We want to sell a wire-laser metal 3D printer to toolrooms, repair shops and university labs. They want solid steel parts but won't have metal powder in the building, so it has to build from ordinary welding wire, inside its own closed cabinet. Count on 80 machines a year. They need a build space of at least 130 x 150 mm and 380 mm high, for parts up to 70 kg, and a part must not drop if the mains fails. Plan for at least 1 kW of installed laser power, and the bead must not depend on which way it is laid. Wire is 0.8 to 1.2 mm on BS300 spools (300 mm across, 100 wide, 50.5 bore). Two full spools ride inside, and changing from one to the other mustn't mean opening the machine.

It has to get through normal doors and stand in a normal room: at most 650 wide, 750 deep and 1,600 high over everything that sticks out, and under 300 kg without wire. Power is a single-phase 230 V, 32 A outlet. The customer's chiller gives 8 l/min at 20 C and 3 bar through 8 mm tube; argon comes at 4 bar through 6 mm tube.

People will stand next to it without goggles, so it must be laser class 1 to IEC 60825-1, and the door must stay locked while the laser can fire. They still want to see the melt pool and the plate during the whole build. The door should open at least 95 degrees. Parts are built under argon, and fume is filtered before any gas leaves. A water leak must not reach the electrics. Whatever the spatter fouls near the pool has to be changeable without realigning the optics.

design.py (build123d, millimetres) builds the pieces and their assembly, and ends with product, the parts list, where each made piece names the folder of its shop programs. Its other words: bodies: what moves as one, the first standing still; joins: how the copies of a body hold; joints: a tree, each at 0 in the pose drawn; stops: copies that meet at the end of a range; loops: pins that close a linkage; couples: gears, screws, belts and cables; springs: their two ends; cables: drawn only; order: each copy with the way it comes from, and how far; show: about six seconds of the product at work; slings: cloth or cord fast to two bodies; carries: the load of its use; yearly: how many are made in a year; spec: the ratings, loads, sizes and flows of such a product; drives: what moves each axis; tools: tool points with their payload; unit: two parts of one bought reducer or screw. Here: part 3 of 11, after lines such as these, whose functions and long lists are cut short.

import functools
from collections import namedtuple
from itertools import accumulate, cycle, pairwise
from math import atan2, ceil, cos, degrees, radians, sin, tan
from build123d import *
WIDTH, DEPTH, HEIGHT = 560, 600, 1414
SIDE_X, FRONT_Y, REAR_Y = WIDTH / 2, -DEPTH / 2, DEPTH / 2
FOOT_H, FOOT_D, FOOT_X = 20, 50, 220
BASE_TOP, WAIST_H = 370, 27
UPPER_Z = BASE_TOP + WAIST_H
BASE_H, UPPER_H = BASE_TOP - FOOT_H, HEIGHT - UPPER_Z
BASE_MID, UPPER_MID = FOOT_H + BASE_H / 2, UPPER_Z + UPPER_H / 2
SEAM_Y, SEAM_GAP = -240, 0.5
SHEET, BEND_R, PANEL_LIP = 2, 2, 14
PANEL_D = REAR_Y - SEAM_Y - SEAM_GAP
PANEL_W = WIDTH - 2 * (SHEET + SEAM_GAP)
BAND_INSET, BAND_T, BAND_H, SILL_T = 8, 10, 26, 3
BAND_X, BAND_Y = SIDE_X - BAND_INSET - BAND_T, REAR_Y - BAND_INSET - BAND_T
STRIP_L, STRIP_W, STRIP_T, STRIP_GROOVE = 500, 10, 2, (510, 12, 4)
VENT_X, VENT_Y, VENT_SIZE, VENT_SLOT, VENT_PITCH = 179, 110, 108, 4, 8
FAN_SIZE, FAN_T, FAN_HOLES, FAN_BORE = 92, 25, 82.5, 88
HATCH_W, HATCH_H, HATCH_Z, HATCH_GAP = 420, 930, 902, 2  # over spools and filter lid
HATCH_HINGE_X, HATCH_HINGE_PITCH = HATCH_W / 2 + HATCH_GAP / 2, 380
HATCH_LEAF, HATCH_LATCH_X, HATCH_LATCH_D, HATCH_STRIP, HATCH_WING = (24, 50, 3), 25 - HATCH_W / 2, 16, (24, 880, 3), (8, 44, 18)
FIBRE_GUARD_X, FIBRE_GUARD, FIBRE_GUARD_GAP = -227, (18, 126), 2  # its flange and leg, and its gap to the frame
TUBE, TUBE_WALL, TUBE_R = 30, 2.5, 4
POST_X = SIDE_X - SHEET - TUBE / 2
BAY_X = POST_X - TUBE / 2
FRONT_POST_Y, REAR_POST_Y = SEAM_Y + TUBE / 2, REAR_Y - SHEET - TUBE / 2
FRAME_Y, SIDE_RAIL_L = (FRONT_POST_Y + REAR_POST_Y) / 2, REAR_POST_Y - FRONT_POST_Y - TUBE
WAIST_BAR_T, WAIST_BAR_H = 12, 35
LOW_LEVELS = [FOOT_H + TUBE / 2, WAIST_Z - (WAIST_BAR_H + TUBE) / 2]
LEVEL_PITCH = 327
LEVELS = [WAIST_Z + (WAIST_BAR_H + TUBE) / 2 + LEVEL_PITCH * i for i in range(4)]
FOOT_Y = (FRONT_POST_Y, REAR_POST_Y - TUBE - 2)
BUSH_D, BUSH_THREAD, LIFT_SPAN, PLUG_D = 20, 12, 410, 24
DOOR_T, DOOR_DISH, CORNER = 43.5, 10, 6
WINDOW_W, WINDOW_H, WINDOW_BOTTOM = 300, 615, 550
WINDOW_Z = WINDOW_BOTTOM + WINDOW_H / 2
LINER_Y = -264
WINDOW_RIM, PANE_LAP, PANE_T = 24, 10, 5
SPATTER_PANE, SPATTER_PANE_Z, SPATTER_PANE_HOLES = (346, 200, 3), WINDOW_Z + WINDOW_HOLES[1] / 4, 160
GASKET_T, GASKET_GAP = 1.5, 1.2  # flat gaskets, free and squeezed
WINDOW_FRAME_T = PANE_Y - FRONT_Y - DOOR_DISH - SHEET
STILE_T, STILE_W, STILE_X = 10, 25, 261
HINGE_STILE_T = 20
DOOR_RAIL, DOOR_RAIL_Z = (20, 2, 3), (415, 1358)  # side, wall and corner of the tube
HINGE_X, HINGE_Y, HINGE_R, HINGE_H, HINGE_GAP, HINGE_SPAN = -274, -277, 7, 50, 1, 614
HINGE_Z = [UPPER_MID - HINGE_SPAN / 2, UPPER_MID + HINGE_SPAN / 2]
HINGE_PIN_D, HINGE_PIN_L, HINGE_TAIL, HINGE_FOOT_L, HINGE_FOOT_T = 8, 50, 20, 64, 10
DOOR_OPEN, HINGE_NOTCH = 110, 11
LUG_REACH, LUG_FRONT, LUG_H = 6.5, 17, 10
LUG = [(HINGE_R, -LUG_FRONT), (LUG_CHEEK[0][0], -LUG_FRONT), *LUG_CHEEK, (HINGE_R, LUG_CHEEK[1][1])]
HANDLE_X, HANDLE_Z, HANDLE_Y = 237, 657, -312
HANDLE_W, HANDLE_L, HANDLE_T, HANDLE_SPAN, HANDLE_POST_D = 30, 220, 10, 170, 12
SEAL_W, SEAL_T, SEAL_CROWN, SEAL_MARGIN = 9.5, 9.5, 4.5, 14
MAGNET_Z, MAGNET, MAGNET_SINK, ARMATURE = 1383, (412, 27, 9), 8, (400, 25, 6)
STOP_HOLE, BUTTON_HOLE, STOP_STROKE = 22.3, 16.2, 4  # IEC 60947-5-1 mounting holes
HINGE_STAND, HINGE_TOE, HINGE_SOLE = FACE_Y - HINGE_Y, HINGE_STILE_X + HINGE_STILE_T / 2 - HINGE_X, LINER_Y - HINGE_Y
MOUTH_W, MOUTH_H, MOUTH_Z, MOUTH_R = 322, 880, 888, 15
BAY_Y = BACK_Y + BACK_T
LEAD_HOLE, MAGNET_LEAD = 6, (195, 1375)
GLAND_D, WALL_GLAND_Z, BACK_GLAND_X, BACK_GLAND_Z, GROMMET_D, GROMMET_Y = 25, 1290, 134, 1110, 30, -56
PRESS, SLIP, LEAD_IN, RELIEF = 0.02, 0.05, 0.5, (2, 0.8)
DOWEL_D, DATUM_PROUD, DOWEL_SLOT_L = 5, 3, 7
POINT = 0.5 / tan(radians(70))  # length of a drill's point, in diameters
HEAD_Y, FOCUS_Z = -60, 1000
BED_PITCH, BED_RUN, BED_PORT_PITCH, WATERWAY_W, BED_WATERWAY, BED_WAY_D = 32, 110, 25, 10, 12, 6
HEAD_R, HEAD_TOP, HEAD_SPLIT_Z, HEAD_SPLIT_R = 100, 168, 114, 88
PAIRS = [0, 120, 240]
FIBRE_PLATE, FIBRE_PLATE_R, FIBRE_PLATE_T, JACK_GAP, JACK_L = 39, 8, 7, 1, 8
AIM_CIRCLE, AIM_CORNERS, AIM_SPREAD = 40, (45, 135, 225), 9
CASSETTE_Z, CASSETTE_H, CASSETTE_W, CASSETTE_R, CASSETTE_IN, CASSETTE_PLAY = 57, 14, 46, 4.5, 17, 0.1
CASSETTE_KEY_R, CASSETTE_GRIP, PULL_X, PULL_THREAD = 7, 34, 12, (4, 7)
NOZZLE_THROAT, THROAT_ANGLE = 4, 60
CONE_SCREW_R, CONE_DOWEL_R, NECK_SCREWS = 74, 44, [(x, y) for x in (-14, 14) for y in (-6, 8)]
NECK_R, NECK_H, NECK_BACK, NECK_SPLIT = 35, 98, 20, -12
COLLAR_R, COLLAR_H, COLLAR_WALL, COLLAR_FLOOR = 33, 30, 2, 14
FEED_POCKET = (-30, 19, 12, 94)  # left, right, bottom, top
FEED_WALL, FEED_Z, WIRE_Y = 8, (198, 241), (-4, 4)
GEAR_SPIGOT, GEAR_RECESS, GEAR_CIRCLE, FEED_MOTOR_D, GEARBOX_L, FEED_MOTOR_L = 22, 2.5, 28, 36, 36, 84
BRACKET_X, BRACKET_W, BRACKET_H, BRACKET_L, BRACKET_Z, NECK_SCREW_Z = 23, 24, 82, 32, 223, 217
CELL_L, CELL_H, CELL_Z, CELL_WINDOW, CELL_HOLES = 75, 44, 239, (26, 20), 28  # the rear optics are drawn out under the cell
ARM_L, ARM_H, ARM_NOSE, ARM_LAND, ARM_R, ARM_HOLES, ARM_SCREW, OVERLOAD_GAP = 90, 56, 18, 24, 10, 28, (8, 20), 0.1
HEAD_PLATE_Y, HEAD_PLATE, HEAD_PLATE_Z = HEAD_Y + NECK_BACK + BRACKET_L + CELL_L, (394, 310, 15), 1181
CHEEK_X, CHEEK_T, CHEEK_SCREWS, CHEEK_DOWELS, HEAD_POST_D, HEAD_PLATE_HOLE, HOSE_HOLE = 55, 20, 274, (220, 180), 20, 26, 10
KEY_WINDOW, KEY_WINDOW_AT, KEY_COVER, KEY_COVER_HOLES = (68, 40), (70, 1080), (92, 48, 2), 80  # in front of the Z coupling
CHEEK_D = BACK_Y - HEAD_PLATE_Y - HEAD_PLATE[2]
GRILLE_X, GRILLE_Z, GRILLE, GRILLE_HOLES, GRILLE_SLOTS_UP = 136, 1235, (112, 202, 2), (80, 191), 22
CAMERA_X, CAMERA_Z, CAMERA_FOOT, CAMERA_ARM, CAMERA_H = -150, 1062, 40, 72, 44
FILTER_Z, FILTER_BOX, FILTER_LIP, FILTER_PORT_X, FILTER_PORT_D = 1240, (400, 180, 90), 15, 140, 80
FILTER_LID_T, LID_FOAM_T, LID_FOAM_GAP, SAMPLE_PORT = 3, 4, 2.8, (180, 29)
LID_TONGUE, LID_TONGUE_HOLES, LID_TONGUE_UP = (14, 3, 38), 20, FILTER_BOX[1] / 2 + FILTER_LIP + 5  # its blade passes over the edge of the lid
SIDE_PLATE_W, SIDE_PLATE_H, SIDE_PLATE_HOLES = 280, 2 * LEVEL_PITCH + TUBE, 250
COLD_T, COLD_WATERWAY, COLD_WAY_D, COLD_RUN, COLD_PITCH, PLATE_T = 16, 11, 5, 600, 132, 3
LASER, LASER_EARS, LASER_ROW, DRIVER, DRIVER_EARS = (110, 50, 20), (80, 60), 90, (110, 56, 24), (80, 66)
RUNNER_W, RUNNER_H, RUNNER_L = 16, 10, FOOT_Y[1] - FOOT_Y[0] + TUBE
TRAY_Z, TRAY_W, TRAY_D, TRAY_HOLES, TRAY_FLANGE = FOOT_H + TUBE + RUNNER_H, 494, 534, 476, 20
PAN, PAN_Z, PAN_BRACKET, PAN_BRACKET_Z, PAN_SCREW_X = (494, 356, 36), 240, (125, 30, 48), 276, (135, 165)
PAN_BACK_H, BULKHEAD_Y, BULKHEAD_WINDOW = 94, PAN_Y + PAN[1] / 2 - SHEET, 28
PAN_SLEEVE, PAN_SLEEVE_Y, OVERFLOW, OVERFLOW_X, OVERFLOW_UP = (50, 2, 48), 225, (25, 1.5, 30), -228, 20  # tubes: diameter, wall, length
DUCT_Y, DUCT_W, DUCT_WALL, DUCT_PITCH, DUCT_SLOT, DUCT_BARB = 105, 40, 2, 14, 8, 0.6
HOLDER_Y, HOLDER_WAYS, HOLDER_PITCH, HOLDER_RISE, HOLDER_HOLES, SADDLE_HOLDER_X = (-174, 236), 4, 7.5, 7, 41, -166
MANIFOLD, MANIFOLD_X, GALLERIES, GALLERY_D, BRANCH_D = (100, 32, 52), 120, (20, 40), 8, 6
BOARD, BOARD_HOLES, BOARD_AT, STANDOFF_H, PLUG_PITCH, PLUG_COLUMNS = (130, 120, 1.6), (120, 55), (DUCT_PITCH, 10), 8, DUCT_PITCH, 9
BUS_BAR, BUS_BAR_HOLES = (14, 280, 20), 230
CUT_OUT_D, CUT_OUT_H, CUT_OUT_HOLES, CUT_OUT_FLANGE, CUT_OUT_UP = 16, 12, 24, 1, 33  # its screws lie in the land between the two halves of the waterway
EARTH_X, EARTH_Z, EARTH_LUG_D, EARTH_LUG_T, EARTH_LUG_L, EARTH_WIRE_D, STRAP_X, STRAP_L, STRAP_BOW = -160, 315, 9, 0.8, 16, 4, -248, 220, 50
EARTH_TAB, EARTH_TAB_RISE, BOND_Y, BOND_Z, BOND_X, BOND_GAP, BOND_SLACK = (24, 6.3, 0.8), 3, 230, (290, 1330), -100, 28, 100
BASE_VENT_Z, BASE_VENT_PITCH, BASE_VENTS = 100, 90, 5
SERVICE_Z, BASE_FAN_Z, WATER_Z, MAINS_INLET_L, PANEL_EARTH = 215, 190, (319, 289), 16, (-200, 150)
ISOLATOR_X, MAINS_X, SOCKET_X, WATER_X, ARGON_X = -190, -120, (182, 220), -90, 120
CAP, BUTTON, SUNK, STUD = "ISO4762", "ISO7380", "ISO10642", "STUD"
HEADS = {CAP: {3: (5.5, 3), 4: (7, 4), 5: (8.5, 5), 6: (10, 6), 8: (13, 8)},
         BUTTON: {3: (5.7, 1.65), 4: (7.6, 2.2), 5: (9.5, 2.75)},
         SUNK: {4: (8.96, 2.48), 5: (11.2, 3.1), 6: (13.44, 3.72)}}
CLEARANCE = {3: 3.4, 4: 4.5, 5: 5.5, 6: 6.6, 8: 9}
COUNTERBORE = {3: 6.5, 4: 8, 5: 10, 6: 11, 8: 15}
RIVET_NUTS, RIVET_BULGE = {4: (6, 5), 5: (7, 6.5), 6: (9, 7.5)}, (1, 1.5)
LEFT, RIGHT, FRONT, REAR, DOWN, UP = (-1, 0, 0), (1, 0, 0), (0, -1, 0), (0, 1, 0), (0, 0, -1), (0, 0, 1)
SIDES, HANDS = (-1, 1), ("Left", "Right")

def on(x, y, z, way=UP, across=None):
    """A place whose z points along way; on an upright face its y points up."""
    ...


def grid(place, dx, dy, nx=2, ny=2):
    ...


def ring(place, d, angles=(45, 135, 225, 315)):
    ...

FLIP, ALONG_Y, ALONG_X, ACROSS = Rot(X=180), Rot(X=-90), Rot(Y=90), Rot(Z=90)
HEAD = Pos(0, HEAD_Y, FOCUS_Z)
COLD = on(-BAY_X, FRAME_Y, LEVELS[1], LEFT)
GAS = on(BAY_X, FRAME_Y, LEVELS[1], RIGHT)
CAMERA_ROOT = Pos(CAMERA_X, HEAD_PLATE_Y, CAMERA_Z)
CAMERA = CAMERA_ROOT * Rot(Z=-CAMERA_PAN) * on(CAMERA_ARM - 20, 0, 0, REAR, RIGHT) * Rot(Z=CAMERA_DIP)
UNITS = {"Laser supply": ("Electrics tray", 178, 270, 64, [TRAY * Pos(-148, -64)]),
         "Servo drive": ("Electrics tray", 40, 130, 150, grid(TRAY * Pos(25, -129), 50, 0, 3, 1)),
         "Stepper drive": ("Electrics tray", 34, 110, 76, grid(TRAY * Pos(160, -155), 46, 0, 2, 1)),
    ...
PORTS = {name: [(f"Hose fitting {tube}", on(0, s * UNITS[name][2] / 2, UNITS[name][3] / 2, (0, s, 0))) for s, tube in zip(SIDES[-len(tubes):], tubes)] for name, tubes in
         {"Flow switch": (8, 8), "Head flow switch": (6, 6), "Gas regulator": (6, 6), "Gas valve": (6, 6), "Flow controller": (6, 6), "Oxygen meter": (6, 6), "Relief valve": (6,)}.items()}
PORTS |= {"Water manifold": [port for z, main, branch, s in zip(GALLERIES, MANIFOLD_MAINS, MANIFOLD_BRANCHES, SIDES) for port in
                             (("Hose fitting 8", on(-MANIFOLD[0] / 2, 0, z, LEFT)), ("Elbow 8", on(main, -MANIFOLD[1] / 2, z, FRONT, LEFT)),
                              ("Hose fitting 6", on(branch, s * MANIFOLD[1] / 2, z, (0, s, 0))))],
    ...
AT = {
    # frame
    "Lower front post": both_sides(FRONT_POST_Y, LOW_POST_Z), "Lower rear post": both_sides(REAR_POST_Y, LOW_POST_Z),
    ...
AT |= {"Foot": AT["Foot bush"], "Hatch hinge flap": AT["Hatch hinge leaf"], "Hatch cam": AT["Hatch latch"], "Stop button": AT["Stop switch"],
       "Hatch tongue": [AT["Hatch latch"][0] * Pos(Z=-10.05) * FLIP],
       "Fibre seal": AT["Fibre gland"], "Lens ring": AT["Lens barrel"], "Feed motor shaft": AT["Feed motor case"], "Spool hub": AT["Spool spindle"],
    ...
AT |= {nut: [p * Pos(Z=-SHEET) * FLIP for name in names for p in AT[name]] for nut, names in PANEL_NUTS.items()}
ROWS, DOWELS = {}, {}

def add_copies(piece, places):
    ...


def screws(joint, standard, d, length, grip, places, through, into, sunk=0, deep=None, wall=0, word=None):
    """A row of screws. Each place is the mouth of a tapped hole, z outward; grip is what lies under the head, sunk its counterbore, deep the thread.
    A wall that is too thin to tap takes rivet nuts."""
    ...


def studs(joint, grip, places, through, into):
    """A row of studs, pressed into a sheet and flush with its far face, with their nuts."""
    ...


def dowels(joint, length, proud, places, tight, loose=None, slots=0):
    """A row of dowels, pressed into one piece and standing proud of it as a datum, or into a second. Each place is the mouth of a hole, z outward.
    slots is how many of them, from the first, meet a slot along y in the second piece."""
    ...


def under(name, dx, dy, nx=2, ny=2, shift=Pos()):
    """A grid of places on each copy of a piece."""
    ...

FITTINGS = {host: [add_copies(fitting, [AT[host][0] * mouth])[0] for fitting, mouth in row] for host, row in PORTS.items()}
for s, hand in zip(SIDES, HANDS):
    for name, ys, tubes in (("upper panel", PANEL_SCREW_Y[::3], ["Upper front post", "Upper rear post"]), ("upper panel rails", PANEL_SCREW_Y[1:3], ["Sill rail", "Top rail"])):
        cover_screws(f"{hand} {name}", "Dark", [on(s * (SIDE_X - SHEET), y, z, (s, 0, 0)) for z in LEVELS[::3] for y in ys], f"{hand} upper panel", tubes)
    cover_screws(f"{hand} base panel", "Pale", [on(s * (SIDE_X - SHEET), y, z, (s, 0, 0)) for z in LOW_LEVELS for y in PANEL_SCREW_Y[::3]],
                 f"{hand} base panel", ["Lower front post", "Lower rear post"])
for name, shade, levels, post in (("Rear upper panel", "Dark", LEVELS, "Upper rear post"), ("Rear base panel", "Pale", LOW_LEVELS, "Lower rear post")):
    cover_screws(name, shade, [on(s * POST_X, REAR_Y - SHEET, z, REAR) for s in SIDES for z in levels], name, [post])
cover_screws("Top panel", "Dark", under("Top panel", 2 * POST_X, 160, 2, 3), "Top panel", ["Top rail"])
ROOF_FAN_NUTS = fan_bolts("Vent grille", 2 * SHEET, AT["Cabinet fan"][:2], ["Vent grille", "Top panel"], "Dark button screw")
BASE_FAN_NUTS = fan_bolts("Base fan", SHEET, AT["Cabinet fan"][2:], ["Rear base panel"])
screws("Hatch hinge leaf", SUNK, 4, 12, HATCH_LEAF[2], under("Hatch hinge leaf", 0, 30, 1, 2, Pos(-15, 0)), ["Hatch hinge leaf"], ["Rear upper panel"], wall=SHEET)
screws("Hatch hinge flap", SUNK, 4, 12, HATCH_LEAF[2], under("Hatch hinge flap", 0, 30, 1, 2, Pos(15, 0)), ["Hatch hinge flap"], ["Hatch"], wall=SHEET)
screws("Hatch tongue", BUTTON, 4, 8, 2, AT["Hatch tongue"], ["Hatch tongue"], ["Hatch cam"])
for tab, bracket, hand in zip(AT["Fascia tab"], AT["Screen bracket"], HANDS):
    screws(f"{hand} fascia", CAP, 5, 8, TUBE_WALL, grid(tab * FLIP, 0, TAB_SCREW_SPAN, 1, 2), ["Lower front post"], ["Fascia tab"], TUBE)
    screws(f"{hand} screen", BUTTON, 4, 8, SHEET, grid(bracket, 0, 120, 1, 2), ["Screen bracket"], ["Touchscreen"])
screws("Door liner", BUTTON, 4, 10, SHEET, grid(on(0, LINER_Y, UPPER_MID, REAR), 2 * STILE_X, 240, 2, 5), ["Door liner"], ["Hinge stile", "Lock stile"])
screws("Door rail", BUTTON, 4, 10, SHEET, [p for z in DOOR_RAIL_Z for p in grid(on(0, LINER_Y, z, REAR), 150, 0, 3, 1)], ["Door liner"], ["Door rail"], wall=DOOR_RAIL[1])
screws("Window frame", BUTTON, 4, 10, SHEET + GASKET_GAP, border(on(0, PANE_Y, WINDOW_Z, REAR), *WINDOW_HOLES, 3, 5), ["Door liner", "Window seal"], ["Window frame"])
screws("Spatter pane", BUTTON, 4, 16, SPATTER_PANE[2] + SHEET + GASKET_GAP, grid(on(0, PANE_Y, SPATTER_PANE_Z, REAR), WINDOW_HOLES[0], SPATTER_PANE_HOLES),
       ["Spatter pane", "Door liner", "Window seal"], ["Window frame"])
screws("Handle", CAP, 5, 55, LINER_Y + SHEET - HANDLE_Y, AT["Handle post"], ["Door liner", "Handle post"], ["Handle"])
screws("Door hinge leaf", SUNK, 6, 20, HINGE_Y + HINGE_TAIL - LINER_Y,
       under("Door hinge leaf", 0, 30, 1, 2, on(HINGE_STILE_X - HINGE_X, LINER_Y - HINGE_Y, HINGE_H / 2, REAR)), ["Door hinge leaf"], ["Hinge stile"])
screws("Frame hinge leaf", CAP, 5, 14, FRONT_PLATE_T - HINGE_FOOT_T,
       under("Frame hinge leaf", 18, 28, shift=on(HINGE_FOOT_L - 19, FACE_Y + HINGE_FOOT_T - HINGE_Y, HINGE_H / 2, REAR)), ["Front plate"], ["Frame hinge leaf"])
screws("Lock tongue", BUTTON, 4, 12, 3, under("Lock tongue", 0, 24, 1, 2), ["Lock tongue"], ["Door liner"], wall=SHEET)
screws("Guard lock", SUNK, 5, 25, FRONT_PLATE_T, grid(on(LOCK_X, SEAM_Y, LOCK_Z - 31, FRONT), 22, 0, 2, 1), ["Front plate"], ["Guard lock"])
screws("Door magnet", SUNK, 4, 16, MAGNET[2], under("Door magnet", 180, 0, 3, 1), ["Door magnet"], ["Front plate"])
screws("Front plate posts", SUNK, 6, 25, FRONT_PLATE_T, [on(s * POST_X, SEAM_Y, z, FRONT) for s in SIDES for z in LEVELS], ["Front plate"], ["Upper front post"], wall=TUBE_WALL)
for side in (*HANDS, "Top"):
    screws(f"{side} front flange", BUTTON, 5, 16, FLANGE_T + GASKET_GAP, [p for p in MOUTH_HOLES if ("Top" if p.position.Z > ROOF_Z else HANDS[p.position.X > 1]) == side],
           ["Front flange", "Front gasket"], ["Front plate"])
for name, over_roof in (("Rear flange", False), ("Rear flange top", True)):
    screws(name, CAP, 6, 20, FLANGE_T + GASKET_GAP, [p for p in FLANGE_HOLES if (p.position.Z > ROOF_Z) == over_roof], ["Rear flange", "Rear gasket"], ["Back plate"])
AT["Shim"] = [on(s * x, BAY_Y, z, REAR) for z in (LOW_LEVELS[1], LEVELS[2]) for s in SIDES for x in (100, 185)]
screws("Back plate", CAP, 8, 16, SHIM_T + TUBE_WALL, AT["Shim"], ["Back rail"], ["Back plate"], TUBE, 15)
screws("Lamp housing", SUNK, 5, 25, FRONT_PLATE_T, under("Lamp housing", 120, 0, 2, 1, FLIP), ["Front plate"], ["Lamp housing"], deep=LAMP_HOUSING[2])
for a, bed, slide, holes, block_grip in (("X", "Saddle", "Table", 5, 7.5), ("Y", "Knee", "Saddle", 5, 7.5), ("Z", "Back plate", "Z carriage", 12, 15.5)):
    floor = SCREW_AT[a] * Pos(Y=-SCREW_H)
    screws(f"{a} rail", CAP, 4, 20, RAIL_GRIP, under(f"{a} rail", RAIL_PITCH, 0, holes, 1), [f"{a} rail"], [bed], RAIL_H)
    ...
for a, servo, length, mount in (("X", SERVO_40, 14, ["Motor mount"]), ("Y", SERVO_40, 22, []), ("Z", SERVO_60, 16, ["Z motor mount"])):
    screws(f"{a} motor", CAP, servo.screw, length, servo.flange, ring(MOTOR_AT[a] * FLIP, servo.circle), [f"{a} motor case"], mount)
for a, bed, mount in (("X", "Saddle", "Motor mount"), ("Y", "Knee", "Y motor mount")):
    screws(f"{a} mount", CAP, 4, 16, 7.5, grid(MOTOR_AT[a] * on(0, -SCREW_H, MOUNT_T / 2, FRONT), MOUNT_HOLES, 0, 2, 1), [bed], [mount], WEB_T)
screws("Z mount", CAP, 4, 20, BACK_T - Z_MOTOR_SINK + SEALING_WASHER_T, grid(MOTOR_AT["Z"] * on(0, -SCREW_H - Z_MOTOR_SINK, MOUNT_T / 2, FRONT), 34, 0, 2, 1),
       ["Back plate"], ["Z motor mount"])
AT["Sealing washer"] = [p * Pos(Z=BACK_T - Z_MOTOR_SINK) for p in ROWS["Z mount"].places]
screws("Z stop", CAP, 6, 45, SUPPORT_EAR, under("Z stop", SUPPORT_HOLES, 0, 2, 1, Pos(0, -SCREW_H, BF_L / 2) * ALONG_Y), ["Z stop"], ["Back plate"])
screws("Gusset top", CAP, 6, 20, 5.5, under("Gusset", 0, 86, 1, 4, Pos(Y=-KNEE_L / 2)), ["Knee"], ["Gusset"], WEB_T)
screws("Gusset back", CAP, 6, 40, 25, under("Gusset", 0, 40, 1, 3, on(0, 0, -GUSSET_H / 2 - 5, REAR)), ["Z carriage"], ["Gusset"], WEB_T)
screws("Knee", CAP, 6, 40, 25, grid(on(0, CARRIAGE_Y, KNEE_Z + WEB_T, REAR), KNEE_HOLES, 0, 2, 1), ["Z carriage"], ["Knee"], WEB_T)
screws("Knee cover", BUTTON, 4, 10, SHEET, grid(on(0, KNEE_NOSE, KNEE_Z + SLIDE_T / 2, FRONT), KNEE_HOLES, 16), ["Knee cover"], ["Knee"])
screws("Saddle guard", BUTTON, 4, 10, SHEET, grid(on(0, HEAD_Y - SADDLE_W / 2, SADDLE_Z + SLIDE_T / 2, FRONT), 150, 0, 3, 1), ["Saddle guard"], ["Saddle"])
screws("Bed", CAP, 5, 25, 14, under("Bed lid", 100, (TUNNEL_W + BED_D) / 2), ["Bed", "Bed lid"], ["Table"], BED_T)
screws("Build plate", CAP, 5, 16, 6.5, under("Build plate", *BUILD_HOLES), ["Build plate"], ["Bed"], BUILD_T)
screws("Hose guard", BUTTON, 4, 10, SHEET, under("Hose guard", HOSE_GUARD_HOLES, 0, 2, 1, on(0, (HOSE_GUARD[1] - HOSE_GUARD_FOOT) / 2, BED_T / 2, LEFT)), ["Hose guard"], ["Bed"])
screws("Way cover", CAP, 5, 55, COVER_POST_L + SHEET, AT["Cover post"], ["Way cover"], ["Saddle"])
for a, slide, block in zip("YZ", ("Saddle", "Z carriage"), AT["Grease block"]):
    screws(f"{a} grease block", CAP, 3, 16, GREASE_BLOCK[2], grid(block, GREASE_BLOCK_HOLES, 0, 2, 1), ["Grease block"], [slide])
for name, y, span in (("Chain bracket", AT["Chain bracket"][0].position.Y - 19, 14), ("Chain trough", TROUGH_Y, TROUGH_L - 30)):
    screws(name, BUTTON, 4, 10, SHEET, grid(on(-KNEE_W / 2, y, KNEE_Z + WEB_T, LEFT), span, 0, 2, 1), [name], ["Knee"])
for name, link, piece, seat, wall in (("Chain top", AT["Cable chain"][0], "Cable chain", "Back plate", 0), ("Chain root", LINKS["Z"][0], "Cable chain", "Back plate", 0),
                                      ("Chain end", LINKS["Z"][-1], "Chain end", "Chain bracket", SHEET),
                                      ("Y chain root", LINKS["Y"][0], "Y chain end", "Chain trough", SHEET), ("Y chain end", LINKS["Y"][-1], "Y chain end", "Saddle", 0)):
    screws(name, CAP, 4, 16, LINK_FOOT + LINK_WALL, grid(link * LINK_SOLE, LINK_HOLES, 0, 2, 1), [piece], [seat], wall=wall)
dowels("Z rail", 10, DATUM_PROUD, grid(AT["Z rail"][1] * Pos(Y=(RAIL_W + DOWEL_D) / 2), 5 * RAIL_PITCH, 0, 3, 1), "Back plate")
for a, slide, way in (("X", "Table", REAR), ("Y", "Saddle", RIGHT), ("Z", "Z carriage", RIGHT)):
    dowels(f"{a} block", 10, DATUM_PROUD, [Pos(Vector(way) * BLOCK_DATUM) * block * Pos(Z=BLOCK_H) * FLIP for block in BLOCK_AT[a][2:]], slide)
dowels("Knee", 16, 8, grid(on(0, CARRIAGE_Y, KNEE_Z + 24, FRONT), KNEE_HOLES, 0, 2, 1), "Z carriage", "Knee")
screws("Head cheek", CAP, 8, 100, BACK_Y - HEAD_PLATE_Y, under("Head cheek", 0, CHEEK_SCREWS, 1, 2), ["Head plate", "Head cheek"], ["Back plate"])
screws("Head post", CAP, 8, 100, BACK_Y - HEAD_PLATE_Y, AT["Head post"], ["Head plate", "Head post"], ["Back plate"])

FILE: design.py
# Dowels in both edges of the cheek bring the head back to its place. In the back plate the upper one has a slot, which takes up the scatter of their distance.
for name, edge, span, slots in zip(("Back plate", "Head plate"), (FLIP, Pos(Z=CHEEK_D)), CHEEK_DOWELS, (1, 0)):
    dowels(name, 16, 8, under("Head cheek", 0, span, 1, 2, edge), "Head cheek", name, slots)
screws("Coupling cover", BUTTON, 4, 10, KEY_COVER[2], under("Coupling cover", KEY_COVER_HOLES, 0, 2, 1), ["Coupling cover"], ["Head plate"])
screws("Load cell", CAP, 8, 30, HEAD_PLATE[2], grid(on(BRACKET_X, HEAD_PLATE_Y, FOCUS_Z + CELL_Z, REAR), 0, CELL_HOLES, 1, 2), ["Head plate"], ["Load cell"])
screws("Overload arm", CAP, 8, 30, HEAD_PLATE[2], under("Overload arm", 0, ARM_HOLES, 1, 2, on(0, 0, ARM_H / 2, REAR)), ["Head plate"], ["Overload arm"])
screws("Head bracket", CAP, 8, 30, 15, under("Head bracket", CELL_HOLES, 0, 2, 1, Pos(CELL_Z - BRACKET_Z, 0)), ["Head bracket"], ["Load cell"], BRACKET_L)
screws("Neck", CAP, 6, 40, 25, grid(HEAD * on(26, NECK_BACK, NECK_SCREW_Z, FRONT), 0, 44, 1, 2), ["Neck"], ["Head bracket"], 10)
screws("Neck cover", CAP, 3, 12, 6, [HEAD * on(x, NECK_SPLIT, HEAD_TOP + z, FRONT) for x, z in ((-25, 6), (25, 6), (25, 56))], ["Neck cover"], ["Neck"], 20)
screws("Collar", CAP, 4, 16, 9, [HEAD * Pos(25, 7 * s, HEAD_TOP + NECK_H) for s in SIDES], ["Collar"], ["Neck"], COLLAR_H)
screws("Head body", CAP, 4, 40, 32, [HEAD * on(x, y, HEAD_TOP, DOWN) for x, y in NECK_SCREWS], ["Head body"], ["Neck"], 30, FEED_POCKET[2])
screws("Head cone", CAP, 5, 40, 32, ring(HEAD * Pos(Z=HEAD_SPLIT_Z), 2 * CONE_SCREW_R, [a - 90 for a in PAIRS]), ["Head body"], ["Head cone"], 30)
dowels("Head cone", 16, 8, [HEAD * Rot(Z=a) * Pos(0, CONE_DOWEL_R, HEAD_SPLIT_Z) for a in PAIRS[1:]], "Head cone", "Head body")
screws("Feed motor", CAP, 3, 12, FEED_WALL, [p for motor in AT["Feed motor case"] for p in ring(motor, GEAR_CIRCLE)], ["Neck"], ["Feed motor case"])
for i, seat in enumerate(AT["Fibre plate"]):
    screws(f"Fibre plate {i + 1}", CAP, 3, 14, JACK_GAP + FIBRE_PLATE_T, ring(seat * Pos(Z=-JACK_GAP), AIM_CIRCLE, [a - AIM_SPREAD for a in AIM_CORNERS]),
           ["Fibre plate"], ["Head body"])
for i, cassette in enumerate(AT["Optic cassette"]):
    screws(f"Cassette {i + 1}", CAP, 3, 40, CASSETTE_GRIP, [cassette * on(0, 0, CASSETTE_H / 2, FRONT)], ["Optic cassette"], ["Head cone"], 20)
screws("Fume grille", BUTTON, 4, 10, GRILLE[2], under("Fume grille", *GRILLE_HOLES), ["Fume grille"], ["Head plate"])
screws("Camera bracket", BUTTON, 4, 10, SHEET, grid(CAMERA_ROOT * on(-CAMERA_FOOT + 14, 0, 0, FRONT), 0, 24, 1, 2), ["Camera bracket"], ["Head plate"])
screws("Camera", BUTTON, 3, 6, SHEET, grid(CAMERA * FLIP, 20, 0, 2, 1), ["Camera bracket"], ["Camera"])
# bays and base
screws("Spool spindle", SUNK, 6, 16, 5, [p for spindle in AT["Spool spindle"] for p in ring(spindle, 100)], ["Spool spindle"], ["Back plate"])
screws("Filter box", BUTTON, 5, 12, SHEET + GASKET_GAP, under("Filter seat gasket", FILTER_BOX[0] - 60, FILTER_BOX[1] - 40), ["Filter box", "Filter seat gasket"], ["Back plate"])
screws("Fume blower", CAP, 4, 35, FAN_T + SHEET + GASKET_GAP, under("Fume blower", FAN_HOLES, FAN_HOLES, shift=Pos(Z=-SHEET - GASKET_GAP)),
       ["Fume blower", "Filter box", "Filter seat gasket"], ["Back plate"])
screws("Filter lid", BUTTON, 4, 16, FILTER_LID_T + LID_FOAM_GAP, under("Filter lid gasket", 120, FILTER_BOX[1] + FILTER_LIP, 4, 2), ["Filter lid", "Filter lid gasket"], ["Filter box"], wall=SHEET)
screws("Lid tongue", BUTTON, 3, 6, LID_TONGUE[1], under("Lid tongue", LID_TONGUE_HOLES, 0, 2, 1, Pos(Y=-12.5)), ["Lid tongue"], ["Filter lid"], deep=FILTER_LID_T)
screws("Cold plate", CAP, 6, 25, 13, grid(COLD * FLIP, SIDE_PLATE_HOLES, LEVEL_PITCH, 2, 3), ["Cold plate", "Cold plate lid"], ["Sill rail", "Plate rail"], 10, wall=TUBE_WALL)
screws("Gas plate", CAP, 6, 16, PLATE_T, grid(GAS * FLIP, SIDE_PLATE_HOLES, LEVEL_PITCH, 2, 3), ["Gas plate"], ["Sill rail", "Plate rail"], wall=TUBE_WALL)
screws("Laser module", CAP, 3, 12, 4, under("Laser module", *LASER_EARS), ["Laser module"], ["Cold plate"])
screws("Laser driver", CAP, 3, 12, 4, under("Laser driver", *DRIVER_EARS), ["Laser driver"], ["Cold plate"])
screws("Bus bar", CAP, 3, 12, 4, under("Bus bar", 0, BUS_BAR_HOLES, 1, 2), ["Bus bar"], ["Cold plate"], BUS_BAR[2])
screws("Thermal cut-out", BUTTON, 3, 6, CUT_OUT_FLANGE, under("Thermal cut-out", CUT_OUT_HOLES, 0, 2, 1), ["Thermal cut-out"], ["Cold plate"])
EARTHED = ("Electrics tray", "Rear waist bar", "Rear base panel", "Back plate", "Front plate", "Door liner")
for name, place in zip(EARTHED, AT["Earth lug"]):
    if name in ("Electrics tray", "Rear base panel", "Door liner"):
        studs(f"{name} earth", EARTH_LUG_T, [place], ["Earth lug"], [name])
    else:
        screws(f"{name} earth", BUTTON, 4, 8, EARTH_LUG_T, [place], ["Earth lug"], [name])
# Each painted cover has an earth lead from a welded tab to another on the frame; a tab's blade points along x.
BONDS = [*(((f"{hand} {panel} panel-1", on(s * (SIDE_X - SHEET), BOND_Y, z, (-s, 0, 0), DOWN)), (f"{post} rear post-{1 + (s > 0)}", on(s * POST_X, REAR_POST_Y - TUBE / 2, z, FRONT, DOWN)))
           for s, hand in zip(SIDES, HANDS) for panel, post, z in zip(("base", "upper"), ("Lower", "Upper"), BOND_Z)),
         (("Top panel-1", on(BOND_X, BOND_Y, HEIGHT - SHEET, DOWN, LEFT)), ("Cross rail-3", on(BOND_X, REAR_POST_Y - TUBE / 2, LEVELS[3], FRONT, LEFT))),
         (("Fascia-1", on(BOND_X, SEAM_Y - BOND_GAP, FOOT_H + SHEET, UP, LEFT)), ("Foot rail-1", on(BOND_X, SEAM_Y, LOW_LEVELS[0], FRONT, LEFT))),
         (("Rear upper panel-1", on(BAY_X - BOND_GAP, REAR_Y - SHEET, BOND_Z[1], FRONT, DOWN)), ("Upper rear post-2", on(BAY_X, REAR_POST_Y, BOND_Z[1], LEFT, DOWN))),
         tuple((name, on(HATCH_HINGE_X + s * BOND_GAP, REAR_Y - SHEET, HATCH_Z + BOND_SLACK / 2, FRONT, DOWN)) for s, name in zip(SIDES, ("Hatch-1", "Rear upper panel-1")))]
LIGHT_COVERS = ("Left upper panel", "Right upper panel", "Top panel", "Left base panel", "Right base panel")
TABS = [(host, place, *add_copies("Aluminium earth tab" if host.startswith(LIGHT_COVERS) else "Earth tab", [place])) for ends in BONDS for host, place in ends]
for name, y in zip(("Tray front", "Tray rear"), FOOT_Y):
    screws(name, BUTTON, 5, 10, SHEET, grid(Pos(0, y, TRAY_Z), TRAY_HOLES, 0, 2, 1), ["Electrics tray"], ["Tray runner"], deep=RUNNER_H)
for s, hand in zip(SIDES, HANDS):
    screws(f"{hand} pan bracket", BUTTON, 5, 12, SHEET, [on(s * x, BAY_Y, PAN_BRACKET_Z, REAR) for x in PAN_SCREW_X], ["Pan bracket"], ["Back plate"])
screws("Top-hat rail", BUTTON, 4, 10, 1, under("Top-hat rail", 210, 0, 3, 1), ["Top-hat rail"], ["Electrics tray"], wall=SHEET)
for name, carrier, wall in (("Wiring duct", "Electrics tray", SHEET), ("Riser duct", "Back plate", 0)):
    screws(name, BUTTON, 4, 10, DUCT_WALL, under(name, 210, 0, 3, 1), [name], [carrier], wall=wall)
for name, way, seat in (("Saddle holder", DOWN, ["Saddle"]), ("Left holders", RIGHT, ["Sill rail", "Plate rail"]), ("Right holders", LEFT, ["Sill rail", "Plate rail"]),
                        ("Chamber holders", FRONT, ["Back plate"])):
    screws(name, BUTTON, 4, 12, 4, [p for p in under("Line holder", HOLDER_HOLES, 0, 2, 1) if Plane(p).z_dir == Vector(way)], ["Line holder"], seat, wall=TUBE_WALL * (way in (LEFT, RIGHT)))
screws("Liner guide", BUTTON, 4, 10, SHEET, under("Liner guide", 0, 13, 1, 2, Pos(Y=-20)), ["Liner guide"], ["Back plate"])
screws("Water manifold", CAP, 5, 60, MANIFOLD[2], under("Water manifold", 0, 20, 1, 2, Pos(10, 0)), ["Water manifold"], ["Rear waist bar"], deep=WAIST_BAR_T)
screws("Motion board", BUTTON, 3, 6, BOARD[2], under("Motion board", *BOARD_HOLES, 2, 3), ["Motion board"], ["Board standoff"])
for name, (carrier, w, d, h, _) in UNITS.items():
    feet, wall = under(name, w - 20, d + 12, 2 if w > 70 else 1, 2), {"Electrics tray": SHEET, "Gas plate": PLATE_T}.get(carrier, 0)
    if carrier == "Rear base panel":
        studs(name, 2, feet, [name], [carrier])
    else:
        screws(name, BUTTON, 4, 12 if wall > SHEET else 10, 2, feet, [name], [carrier], wall=wall)


def nearest(place, names):
    """The piece and the index of the copy whose origin is nearest to a place."""
    return min(((name, i) for name in names for i in range(len(AT[name]))), key=lambda copy: (AT[copy[0]][copy[1]].position - place.position).length)


@functools.cache
def holes_of(name):
    """The screw holes of a piece, in its own coordinates: (row, tapped, places)."""
    found, seen = [], set()
    for row in ROWS.values():
        tapped, places = name in row.into, []
        for place in row.places if tapped or name in row.through else []:
            owner, i = nearest(place, row.into if tapped else [name])
            local = AT[owner][i].inverse() * place
            key = tuple(round(v + 0.0013, 2) for v in local.position)
            if owner == name and key not in seen:
                seen.add(key)
                places.append(local)
        if places:
            found.append((row, tapped, places))
    return found


def seats(name, host):
    """Where the copies of a piece sit, in the coordinates of the piece that holds them."""
    return [AT[host][0].inverse() * place for place in AT[name]]


def mouths(host):
    return [mouth for _, mouth in PORTS.get(host, [])]


def dowel_holes(name):
    """The reamed holes of a piece, in its own coordinates: (diameter, depth, mouth)."""
    home = AT[name][0].inverse()
    return [*((DOWEL_D - PRESS, row.length - row.proud, home * p) for row in DOWELS.values() if row.tight == name for p in row.places),
            *((DOWEL_D + PRESS, row.proud + 1, home * p * FLIP) for row in DOWELS.values() if row.loose == name for p in row.places[row.slots:])]


def dowel_slots(name):
    """The slots of a piece that take a dowel between their flanks, in its own coordinates: (outline at the mouth, depth)."""
    with BuildSketch() as slot:
        SlotOverall(DOWEL_SLOT_L, DOWEL_D + PRESS, rotation=90)
    home = AT[name][0].inverse()
    return [(home * p * FLIP * slot.sketch, row.proud + 1) for row in DOWELS.values() if row.loose == name for p in row.places[:row.slots]]


# ================================================================ features
CUT = Mode.SUBTRACT
STANDING = (Align.CENTER, Align.CENTER, Align.MIN)


def rod(d, z0, z1, mode=Mode.ADD):
    with Locations((0, 0, z0)):
        Cylinder(d / 2, z1 - z0, align=STANDING, mode=mode)


def slab(w, h, z0, z1, x=0, y=0, mode=Mode.ADD):
    with Locations((x, y, z0)):
        Box(w, h, z1 - z0, align=STANDING, mode=mode)


def outline(w, h, r=0, x=0, y=0):
    with BuildSketch() as sketch:
        with Locations((x, y)):
            RectangleRounded(w, h, r) if r else Rectangle(w, h)
    return sketch.sketch


def profile(points, r=0):
    with BuildSketch() as sketch:
        area = sum(a[0] * b[1] - a[1] * b[0] for a, b in zip(points, points[1:] + points[:1]))
        Polygon(*(points if area > 0 else points[::-1]), align=None)
        if r:
            fillet(sketch.vertices(), r)
    return sketch.sketch


def raised(sketch, z0, z1, mode=Mode.ADD, plane=Plane.XY):
    extrude(plane.offset(z0) * sketch, z1 - z0, dir=plane.z_dir, mode=mode)


def turned(points, mode=Mode.ADD):
    """A profile of (radius, z) revolved about z."""
    revolve(Plane.XZ * profile(points), Axis.Z, mode=mode)


def lead_in_cone(d, z, way=1):
    """Chamfers the mouth of a bore that opens upward (way = 1) or downward (way = -1)."""
    turned([(0, z), (d / 2 + LEAD_IN, z), (d / 2, z - way * LEAD_IN), (0, z - way * LEAD_IN)], CUT)


def drill_point(d, z, way=-1):
    """The cone that a drill leaves where a smaller hole goes on."""
    turned([(0, z), (d / 2, z), (0, z + way * POINT * d)], CUT)


def throat(d, z):
    """The cone under a bore that leads the tip of the wire into a narrower one."""
    turned([(0, z), (d / 2, z), (0, z - d / 2 / tan(radians(THROAT_ANGLE / 2)))], CUT)


def face_groove(r, w, z0, z1):
    turned([(r - w / 2, z0), (r + w / 2, z0), (r + w / 2, z1), (r - w / 2, z1)], CUT)


def hexagon(flats, z0, z1, mode=Mode.ADD):
    with BuildPart(mode=Mode.PRIVATE) as prism:
        with BuildSketch(Plane.XY.offset(z0)):
            RegularPolygon(flats / 2, 6, major_radius=False)
        extrude(amount=z1 - z0)
    add(prism.part, mode=mode)

def folded(line):
    """The section of a bent sheet whose metal lies to the left of the line."""
    points = [Vector(p) for p in line]
    ways = [(b - a).normalized() for a, b in zip(points, points[1:])]
    normals = [Vector(-w.Y, w.X) for w in ways]
    mitres = [normals[0], *((a + b) / (1 + a.dot(b)) for a, b in zip(normals, normals[1:])), normals[-1]]
    others = [p + m * SHEET for p, m in zip(points, mitres)]
    with BuildSketch() as sketch:
        Polygon(*points, *others[::-1], align=None)
        for i in range(1, len(points) - 1):
            inner, outer = (others[i], points[i]) if ways[i - 1].cross(ways[i]).Z > 0 else (points[i], others[i])
            fillet(sketch.vertices().sort_by_distance(inner)[0], BEND_R)
            fillet(sketch.vertices().sort_by_distance(outer)[0], BEND_R + SHEET)
    return sketch.sketch


def trim(points):
    """Cuts a slanted facet square to its face, along an outline that lies on it."""
    extrude(Face(Wire.make_polygon(points)), 2 * SHEET, both=True, mode=CUT)


def waterway(corners, width=WATERWAY_W):
    with BuildSketch() as sketch:
        for a, b in pairwise(map(Vector, corners)):
            SlotCenterPoint((a + b) / 2, b, width)
    return sketch.sketch


def vent_slots():
    with BuildSketch() as sketch:
        with GridLocations(0, VENT_PITCH, 1, 9):
            SlotOverall(FAN_BORE - 10, VENT_SLOT)
    return sketch.sketch


def screw_holes(name):
    """Holes for dowels, rivet nuts and studs, tapped holes, and clearance holes with their counterbores and countersinks."""
    for d, depth, mouth in dowel_holes(name):
        with Locations(mouth):
            rod(d, -depth, 0.01, CUT)
    for slot, depth in dowel_slots(name):
        extrude(slot, -depth, mode=CUT)
    for row, tapped, places in holes_of(name):
        with Locations(*places):
            if tapped:
                bore = RIVET_NUTS[row.d][0] if row.wall else row.d
                rod(bore, -row.deep, 0.01, CUT)
                if row.wall:
                    with Locations((0, 0, -LEAD_IN)):
                        Cone(bore / 2, bore / 2 + LEAD_IN, LEAD_IN, align=STANDING, mode=CUT)
                continue
            rod(CLEARANCE[row.d], -1, row.grip + 1, CUT)
            if row.sunk:
                rod(COUNTERBORE[row.d], row.grip, row.grip + row.sunk, CUT)
            if row.standard == SUNK:
                head, height = HEADS[SUNK][row.d]
                with Locations((0, 0, row.grip - height)):
                    Cone(row.d / 2, head / 2, height, align=STANDING, mode=CUT)


def plate(name, w, h, t, r=0):
    """A flat rectangular piece with its screw holes."""
    with BuildPart() as piece:
        extrude(outline(w, h, r), t)
        screw_holes(name)
    return piece.part


def flat_frame(name, w, h, rim, t, r=0):
    """A flat frame round an opening of w x h."""
    with BuildPart() as piece:
        extrude(outline(w + 2 * rim, h + 2 * rim, r and r + rim), t)
        extrude(outline(w, h, r), t, mode=CUT)
        screw_holes(name)
    return piece.part


def sleeve(d, bore, length):
    with BuildPart() as piece:
        turned([(bore / 2, 0), (d / 2, 0), (d / 2, length), (bore / 2, length)])
    return piece.part


# ================================================================ frame
def frame_tube(name, length, bushes=None, section=(TUBE, TUBE_WALL, TUBE_R)):
    side, wall, r = section
    with BuildPart() as piece:
        with BuildSketch():
            RectangleRounded(side, side, r)
            RectangleRounded(side - 2 * wall, side - 2 * wall, r - wall, mode=CUT)
        extrude(amount=length / 2, both=True)
        if bushes:
            with Locations(*seats(bushes, name)[:2]):
                rod(BUSH_D, 0, side, CUT)
        screw_holes(name)
    return piece.part


def make_lower_front_post():
    return frame_tube("Lower front post", LOW_LEVELS[1] - LOW_LEVELS[0] + TUBE)


def make_lower_rear_post():
    return frame_tube("Lower rear post", LOW_LEVELS[1] - LOW_LEVELS[0] + TUBE)


def make_upper_front_post():
    return frame_tube("Upper front post", LEVELS[3] - LEVELS[0] + TUBE)


def make_upper_rear_post():
    return frame_tube("Upper rear post", LEVELS[3] - LEVELS[0] + TUBE)


def make_side_rail():
    return frame_tube("Side rail", SIDE_RAIL_L)


def make_sill_rail():
    return frame_tube("Sill rail", SIDE_RAIL_L)


def make_plate_rail():
    return frame_tube("Plate rail", SIDE_RAIL_L)


def make_top_rail():
    return frame_tube("Top rail", SIDE_RAIL_L, "Lifting bush")


def make_foot_rail():
    return frame_tube("Foot rail", 2 * BAY_X, "Foot bush")


def make_cross_rail():
    return frame_tube("Cross rail", 2 * BAY_X)


def make_back_rail():
    return frame_tube("Back rail", 2 * BAY_X)


def waist_bar(name, length):
    with BuildPart() as piece:
        extrude(Plane.YZ * outline(WAIST_BAR_T, WAIST_BAR_H), length / 2, both=True)
        with Locations(ALONG_Y):
            Hole(LEAD_HOLE / 2)
        screw_holes(name)
    return piece.part


def make_side_waist_bar():
    return waist_bar("Side waist bar", BAND_Y - SEAM_Y)


def make_rear_waist_bar():
    return waist_bar("Rear waist bar", 2 * (BAND_X - WAIST_BAR_T))


def make_foot_bush():
    return sleeve(BUSH_D - 0.1, BUSH_THREAD, TUBE)


def make_lifting_bush():
    return make_foot_bush()


def make_tray_runner():
    """Lifts the tray, so that the rivet nuts under it pass over the rear foot rail."""
    return plate("Tray runner", RUNNER_W, RUNNER_L, RUNNER_H)


# ================================================================ panels and light band
def side_panel(name, height):
    """The lip at its origin turns in at the light band."""
    with BuildPart() as piece:
        extrude(Plane.XZ * folded([(0, height), (0, 0), (PANEL_LIP, 0)]), PANEL_D / 2, both=True)
        screw_holes(name)
    return piece.part


def make_left_upper_panel():
    return side_panel("Left upper panel", UPPER_H)


def make_right_upper_panel():
    return mirror(make_left_upper_panel(), Plane.XZ)


def make_left_base_panel():
    return side_panel("Left base panel", BASE_H)


def make_right_base_panel():
    return mirror(make_left_base_panel(), Plane.XZ)


def rear_sheet(line):
    """The lip is cut back at both ends to clear those of the side panels."""
    extrude(Plane.YZ * folded(line), PANEL_W / 2, both=True)
    with GridLocations(PANEL_W, 0, 2, 1):
        Box(2 * PANEL_LIP, 2 * PANEL_LIP, 2 * (SHEET + BEND_R + 1), mode=CUT)


def make_rear_upper_panel():
    with BuildPart() as piece:
        rear_sheet([(-PANEL_LIP, 0), (0, 0), (0, UPPER_H)])
        extrude(Plane.XZ * outline(HATCH_W + 2 * HATCH_GAP, HATCH_H + 2 * HATCH_GAP, 8, y=HATCH_Z - UPPER_Z), SHEET, mode=CUT)
        screw_holes("Rear upper panel")
    return piece.part


def make_rear_base_panel():
    """The water and argon fittings of the drip pan stand out through it, untouched."""
    with BuildPart() as piece:
        rear_sheet([(0, -BASE_H), (0, 0), (-PANEL_LIP, 0)])
        extrude(Plane.XZ * Pos(0, BASE_FAN_Z - BASE_TOP) * vent_slots(), SHEET, mode=CUT)
        for field in grid(Pos(0, BASE_VENT_Z - BASE_TOP), BASE_VENT_PITCH, 0, BASE_VENTS, 1):
            extrude(Plane.XZ * field * vent_slots(), SHEET, mode=CUT)
        for name, d in (("Isolator", STOP_HOLE), ("Data socket", STOP_HOLE), ("Mains inlet", GLAND_D + 0.5), ("Gas inlet", BULKHEAD_WINDOW), ("Overflow pipe", OVERFLOW[0] + 6)):
            with Locations(*seats(name, "Rear base panel")):
                Hole(d / 2, REAR_Y - BULKHEAD_Y)
        with BuildSketch(Plane.XZ), Locations((WATER_X, sum(WATER_Z) / 2 - BASE_TOP)):
            SlotCenterToCenter(WATER_Z[0] - WATER_Z[1], BULKHEAD_WINDOW, rotation=90)
        extrude(amount=SHEET, mode=CUT)
        screw_holes("Rear base panel")
    return piece.part


def make_top_panel():
    with BuildPart() as piece:
        extrude(outline(PANEL_W, PANEL_D - SHEET - SEAM_GAP), SHEET)
        with Locations((0, VENT_Y - FRAME_Y)), GridLocations(2 * VENT_X, 0, 2, 1):
            Hole(FAN_BORE / 2)
        with GridLocations(2 * POST_X, LIFT_SPAN, 2, 2):
            Hole(BUSH_THREAD / 2 + 1)
        screw_holes("Top panel")
    return piece.part


def make_vent_grille():
    with BuildPart() as piece:
        extrude(outline(VENT_SIZE, VENT_SIZE, 8), SHEET)
        extrude(vent_slots(), SHEET, mode=CUT)
        screw_holes("Vent grille")
    return piece.part


def make_hatch():
    with BuildPart() as piece:
        extrude(outline(HATCH_W, HATCH_H, 6), SHEET)
        with Locations((-HATCH_LATCH_X, 0)):
            Hole(BUTTON_HOLE / 2)
        screw_holes("Hatch")
    return piece.part


def make_hatch_strip():
    return plate("Hatch strip", *HATCH_STRIP, 2)


def make_fibre_guard():
    """Walls the laser bay and its fibres off from the spools. It is spot-welded to the rear panel, which only a key takes off, and is notched round the back rail."""
    flange, leg = FIBRE_GUARD
    rail = seats("Back rail", "Fibre guard")[1].position
    with BuildPart() as piece:
        extrude(folded([(0, -leg), (0, 0), (-flange, 0)]), (LEVELS[3] - LEVELS[0] - TUBE) / 2 - FIBRE_GUARD_GAP, both=True)
        extrude(Plane.YZ * outline(2 * (TUBE + FIBRE_GUARD_GAP), TUBE + 2 * FIBRE_GUARD_GAP, TUBE_R, rail.Y - TUBE / 2, rail.Z), SHEET, both=True, mode=CUT)
    return piece.part


def strip_groove():
    return outline(*STRIP_GROOVE[:2], 4)


def light_band(length):
    with BuildPart() as piece:
        extrude(outline(length, BAND_H), BAND_T)
        extrude(strip_groove(), STRIP_GROOVE[2], mode=CUT)
    return piece.part


def make_side_light_band():
    return light_band(2 * BAND_Y)


def make_end_light_band():
    return light_band(2 * (BAND_X + BAND_T))


def make_sill():
    return plate("Sill", 2 * BAND_X, BAND_Y + SEAM_Y, SILL_T)


# ================================================================ door and base front
def side_facet(height, depth, dish, inner_x, inner_y0, inner_y1):
    """The right facet of a dished front with its side flange; its creases run from the corners to inner_x."""
    def spot(x, y):
        return x, y, -dish * (SIDE_X - x) / (SIDE_X - inner_x)

    edge, past = SIDE_X - CORNER, inner_x - CORNER
    extrude(Plane.XZ * folded([(SIDE_X, -depth), (SIDE_X, 0), (inner_x, -dish)]), height / 2, both=True)
    for s, inner_y in zip(SIDES, (inner_y0, inner_y1)):
        trim([spot(edge, s * height), spot(edge, s * (height / 2 - CORNER)), spot(inner_x, inner_y), spot(past, inner_y), spot(past, s * height)])


def flange_ears(y, depth):
    """Widens a top or bottom flange behind the corner reliefs, to meet the side flanges."""
    slab(WIDTH - 2 * SHEET, SHEET, -depth, -CORNER, y=y)


def door_side():
    side_facet(UPPER_H, DOOR_T, DOOR_DISH, WINDOW_W / 2, WINDOW_BOTTOM - UPPER_MID, WINDOW_BOTTOM + WINDOW_H - UPPER_MID)


def make_right_door_facet():
    with BuildPart() as piece:
        door_side()
        slope = DOOR_DISH / (SIDE_X - WINDOW_W / 2)
        with Locations(Pos(HANDLE_X, HANDLE_Z - UPPER_MID, slope * (HANDLE_X - SIDE_X) - SHEET / 2) * Rot(Y=-degrees(atan2(slope, 1)))), GridLocations(0, HANDLE_SPAN, 1, 2):
            Hole(HANDLE_POST_D / 2 + 0.25)
    return piece.part


def make_left_door_facet():
    with BuildPart() as piece:
        door_side()
        for z in HINGE_Z:
            slab(4 * SHEET, 2 * HINGE_H + HINGE_GAP + 3, -DOOR_T, FRONT_Y - HINGE_Y + HINGE_NOTCH, SIDE_X, z - UPPER_MID + 0.5, CUT)
        mirror(about=Plane.YZ, mode=Mode.REPLACE)
    return piece.part


def door_end(inner_y):
    """The facet between the top edge and the window, with its flange."""
    top, edge = UPPER_H / 2, SIDE_X - CORNER

    def spot(x, y):
        return x, y, -DOOR_DISH * (top - y) / (top - inner_y)

    with BuildPart() as piece:
        extrude(Plane.YZ * folded([(top, -DOOR_T), (top, 0), (inner_y, -DOOR_DISH)]), edge, both=True)
        for s in SIDES:
            trim([spot(s * SIDE_X, top - CORNER), spot(s * edge, top - CORNER), spot(s * WINDOW_W / 2, inner_y),
                  spot(s * WINDOW_W / 2, inner_y - CORNER), spot(s * SIDE_X, inner_y - CORNER)])
        flange_ears(top - SHEET / 2, DOOR_T)
    return piece.part


def make_top_door_facet():
    return door_end(WINDOW_BOTTOM + WINDOW_H - UPPER_MID)


def make_bottom_door_facet():
    return mirror(door_end(UPPER_MID - WINDOW_BOTTOM), Plane.XZ)


def stile(name, t):
    with BuildPart() as piece:
        extrude(outline(t, STILE_W), UPPER_H / 2 - SHEET, both=True)
        screw_holes(name)
    return piece.part


def make_hinge_stile():
    """Takes the moment of the door's stop: 200 N on the handle put 5 kN on each screw of one leaf, and 46 MPa of torsion in the bar."""
    return stile("Hinge stile", HINGE_STILE_T)


def make_lock_stile():
    return stile("Lock stile", STILE_T)


def make_door_rail():
    """With the stiles, the two make a closed frame that takes the pull on the handle to the hinges."""
    return frame_tube("Door rail", 2 * STILE_X - HINGE_STILE_T, section=DOOR_RAIL)


def make_door_liner():
    with BuildPart() as piece:
        with BuildSketch():
            RectangleRounded(PANEL_W, UPPER_H - 2 * (SHEET + SEAM_GAP), 3)
            with Locations((0, WINDOW_Z - UPPER_MID)):
                RectangleRounded(WINDOW_W + 4, WINDOW_H + 4, PANE_LAP, mode=CUT)
            with Locations(*((HINGE_X, z - UPPER_MID) for z in HINGE_Z)):
                RectangleRounded(2 * HINGE_TOE + 4, 2 * HINGE_H + 5, 3, mode=CUT)
        extrude(amount=SHEET)
        screw_holes("Door liner")
    return piece.part


def pane_rebate():
    return outline(WINDOW_W + 2 * PANE_LAP + 1, WINDOW_H + 2 * PANE_LAP + 1, 5)


def make_window_frame():
    with BuildPart() as piece:
        extrude(outline(WINDOW_W + 2 * WINDOW_RIM, WINDOW_H + 2 * WINDOW_RIM, 6), WINDOW_FRAME_T)
        extrude(outline(WINDOW_W, WINDOW_H, 4.5), WINDOW_FRAME_T, mode=CUT)
        extrude(pane_rebate(), PANE_T + GASKET_GAP, mode=CUT)
        screw_holes("Window frame")
    return piece.part


def make_window_gasket():
    return flat_frame("Window gasket", WINDOW_W + 2, WINDOW_H + 2, PANE_LAP - 1, GASKET_T, 4)


def make_window_seal():
    """Seals the pane, and the screws of its frame, to the liner."""
    return flat_frame("Window seal", WINDOW_W + 4, WINDOW_H + 4, WINDOW_RIM - 2, GASKET_T)


def make_spatter_pane():
    """A wear part that keeps spatter off the filter glass at the height of the melt pool; it is notched round two screws of the window frame."""
    w, h, t = SPATTER_PANE
    with BuildPart() as piece:
        with BuildSketch():
            RectangleRounded(w, h, 5)
            with GridLocations(w, 0, 2, 1):
                SlotOverall(24, 12, mode=CUT)
        extrude(amount=t)
        screw_holes("Spatter pane")
    return piece.part


def make_door_seal():
    """A very soft D section with an adhesive back. Only its crown is squeezed, by 26%: it pushes on the door with about 130 N, which is 70 N at the handle."""
    with BuildPart() as piece:
        add(flat_frame("Door seal", MOUTH_W + 2 * SEAL_MARGIN, MOUTH_H + 2 * SEAL_MARGIN, SEAL_W, SEAL_T, MOUTH_R))
        fillet(piece.edges().group_by(Axis.Z)[-1], SEAL_CROWN)
    return piece.part


def make_armature():
    return plate("Armature", *ARMATURE)


def make_handle():
    with BuildPart() as piece:
        extrude(outline(HANDLE_W, HANDLE_L), HANDLE_T)
        chamfer(piece.edges().group_by(Axis.Z)[-1], 0.5)
        screw_holes("Handle")
    return piece.part


def make_handle_post():
    return sleeve(HANDLE_POST_D, CLEARANCE[5], LINER_Y - HANDLE_Y)


def make_frame_hinge_leaf():
    """Its foot is let into the front plate; the pin is pressed in."""
    with BuildPart() as piece:
        with BuildSketch() as section:
            Polygon((-HINGE_R, 0), (HINGE_R, 0), (HINGE_R, HINGE_STAND), (HINGE_FOOT_L, HINGE_STAND),
                    (HINGE_FOOT_L, HINGE_STAND + HINGE_FOOT_T), (-HINGE_R, HINGE_STAND + HINGE_FOOT_T), align=None)
            Circle(HINGE_R)
        extrude(section.sketch, HINGE_H)
        fillet(piece.edges().filter_by(Axis.Y).group_by(Axis.X)[-1], 5)
        rod(HINGE_PIN_D - PRESS, HINGE_H - HINGE_PIN_L / 2, HINGE_H, CUT)
        screw_holes("Frame hinge leaf")
    return piece.part


def make_door_hinge_leaf():
    """Its foot is screwed to the stile, in a notch of the liner; its lug meets the frame leaf when the door is wide open.
    200 N on the handle then put 8 kN on lug and pin, so the leaves are of bar that is sold aged, and the pin is hardened."""
    with BuildPart() as piece:
        with BuildSketch() as section:
            Polygon((-HINGE_R, -HINGE_R), (HINGE_R, -HINGE_R), (HINGE_R, HINGE_SOLE), (HINGE_TOE, HINGE_SOLE), (HINGE_TOE, HINGE_TAIL), (-HINGE_R, HINGE_TAIL), align=None)
            fillet(section.vertices().sort_by_distance((-HINGE_R, -HINGE_R))[0], HINGE_R)
        extrude(amount=HINGE_H)
        raised(profile(LUG), -LUG_H, 0)
        raised(profile([*LUG[:2], (LUG[1][0], 0), (HINGE_R, 0)]), 0, HINGE_H)
        rod(HINGE_PIN_D + SLIP, 0, HINGE_PIN_L / 2 + 1, CUT)
        screw_holes("Door hinge leaf")
    return piece.part
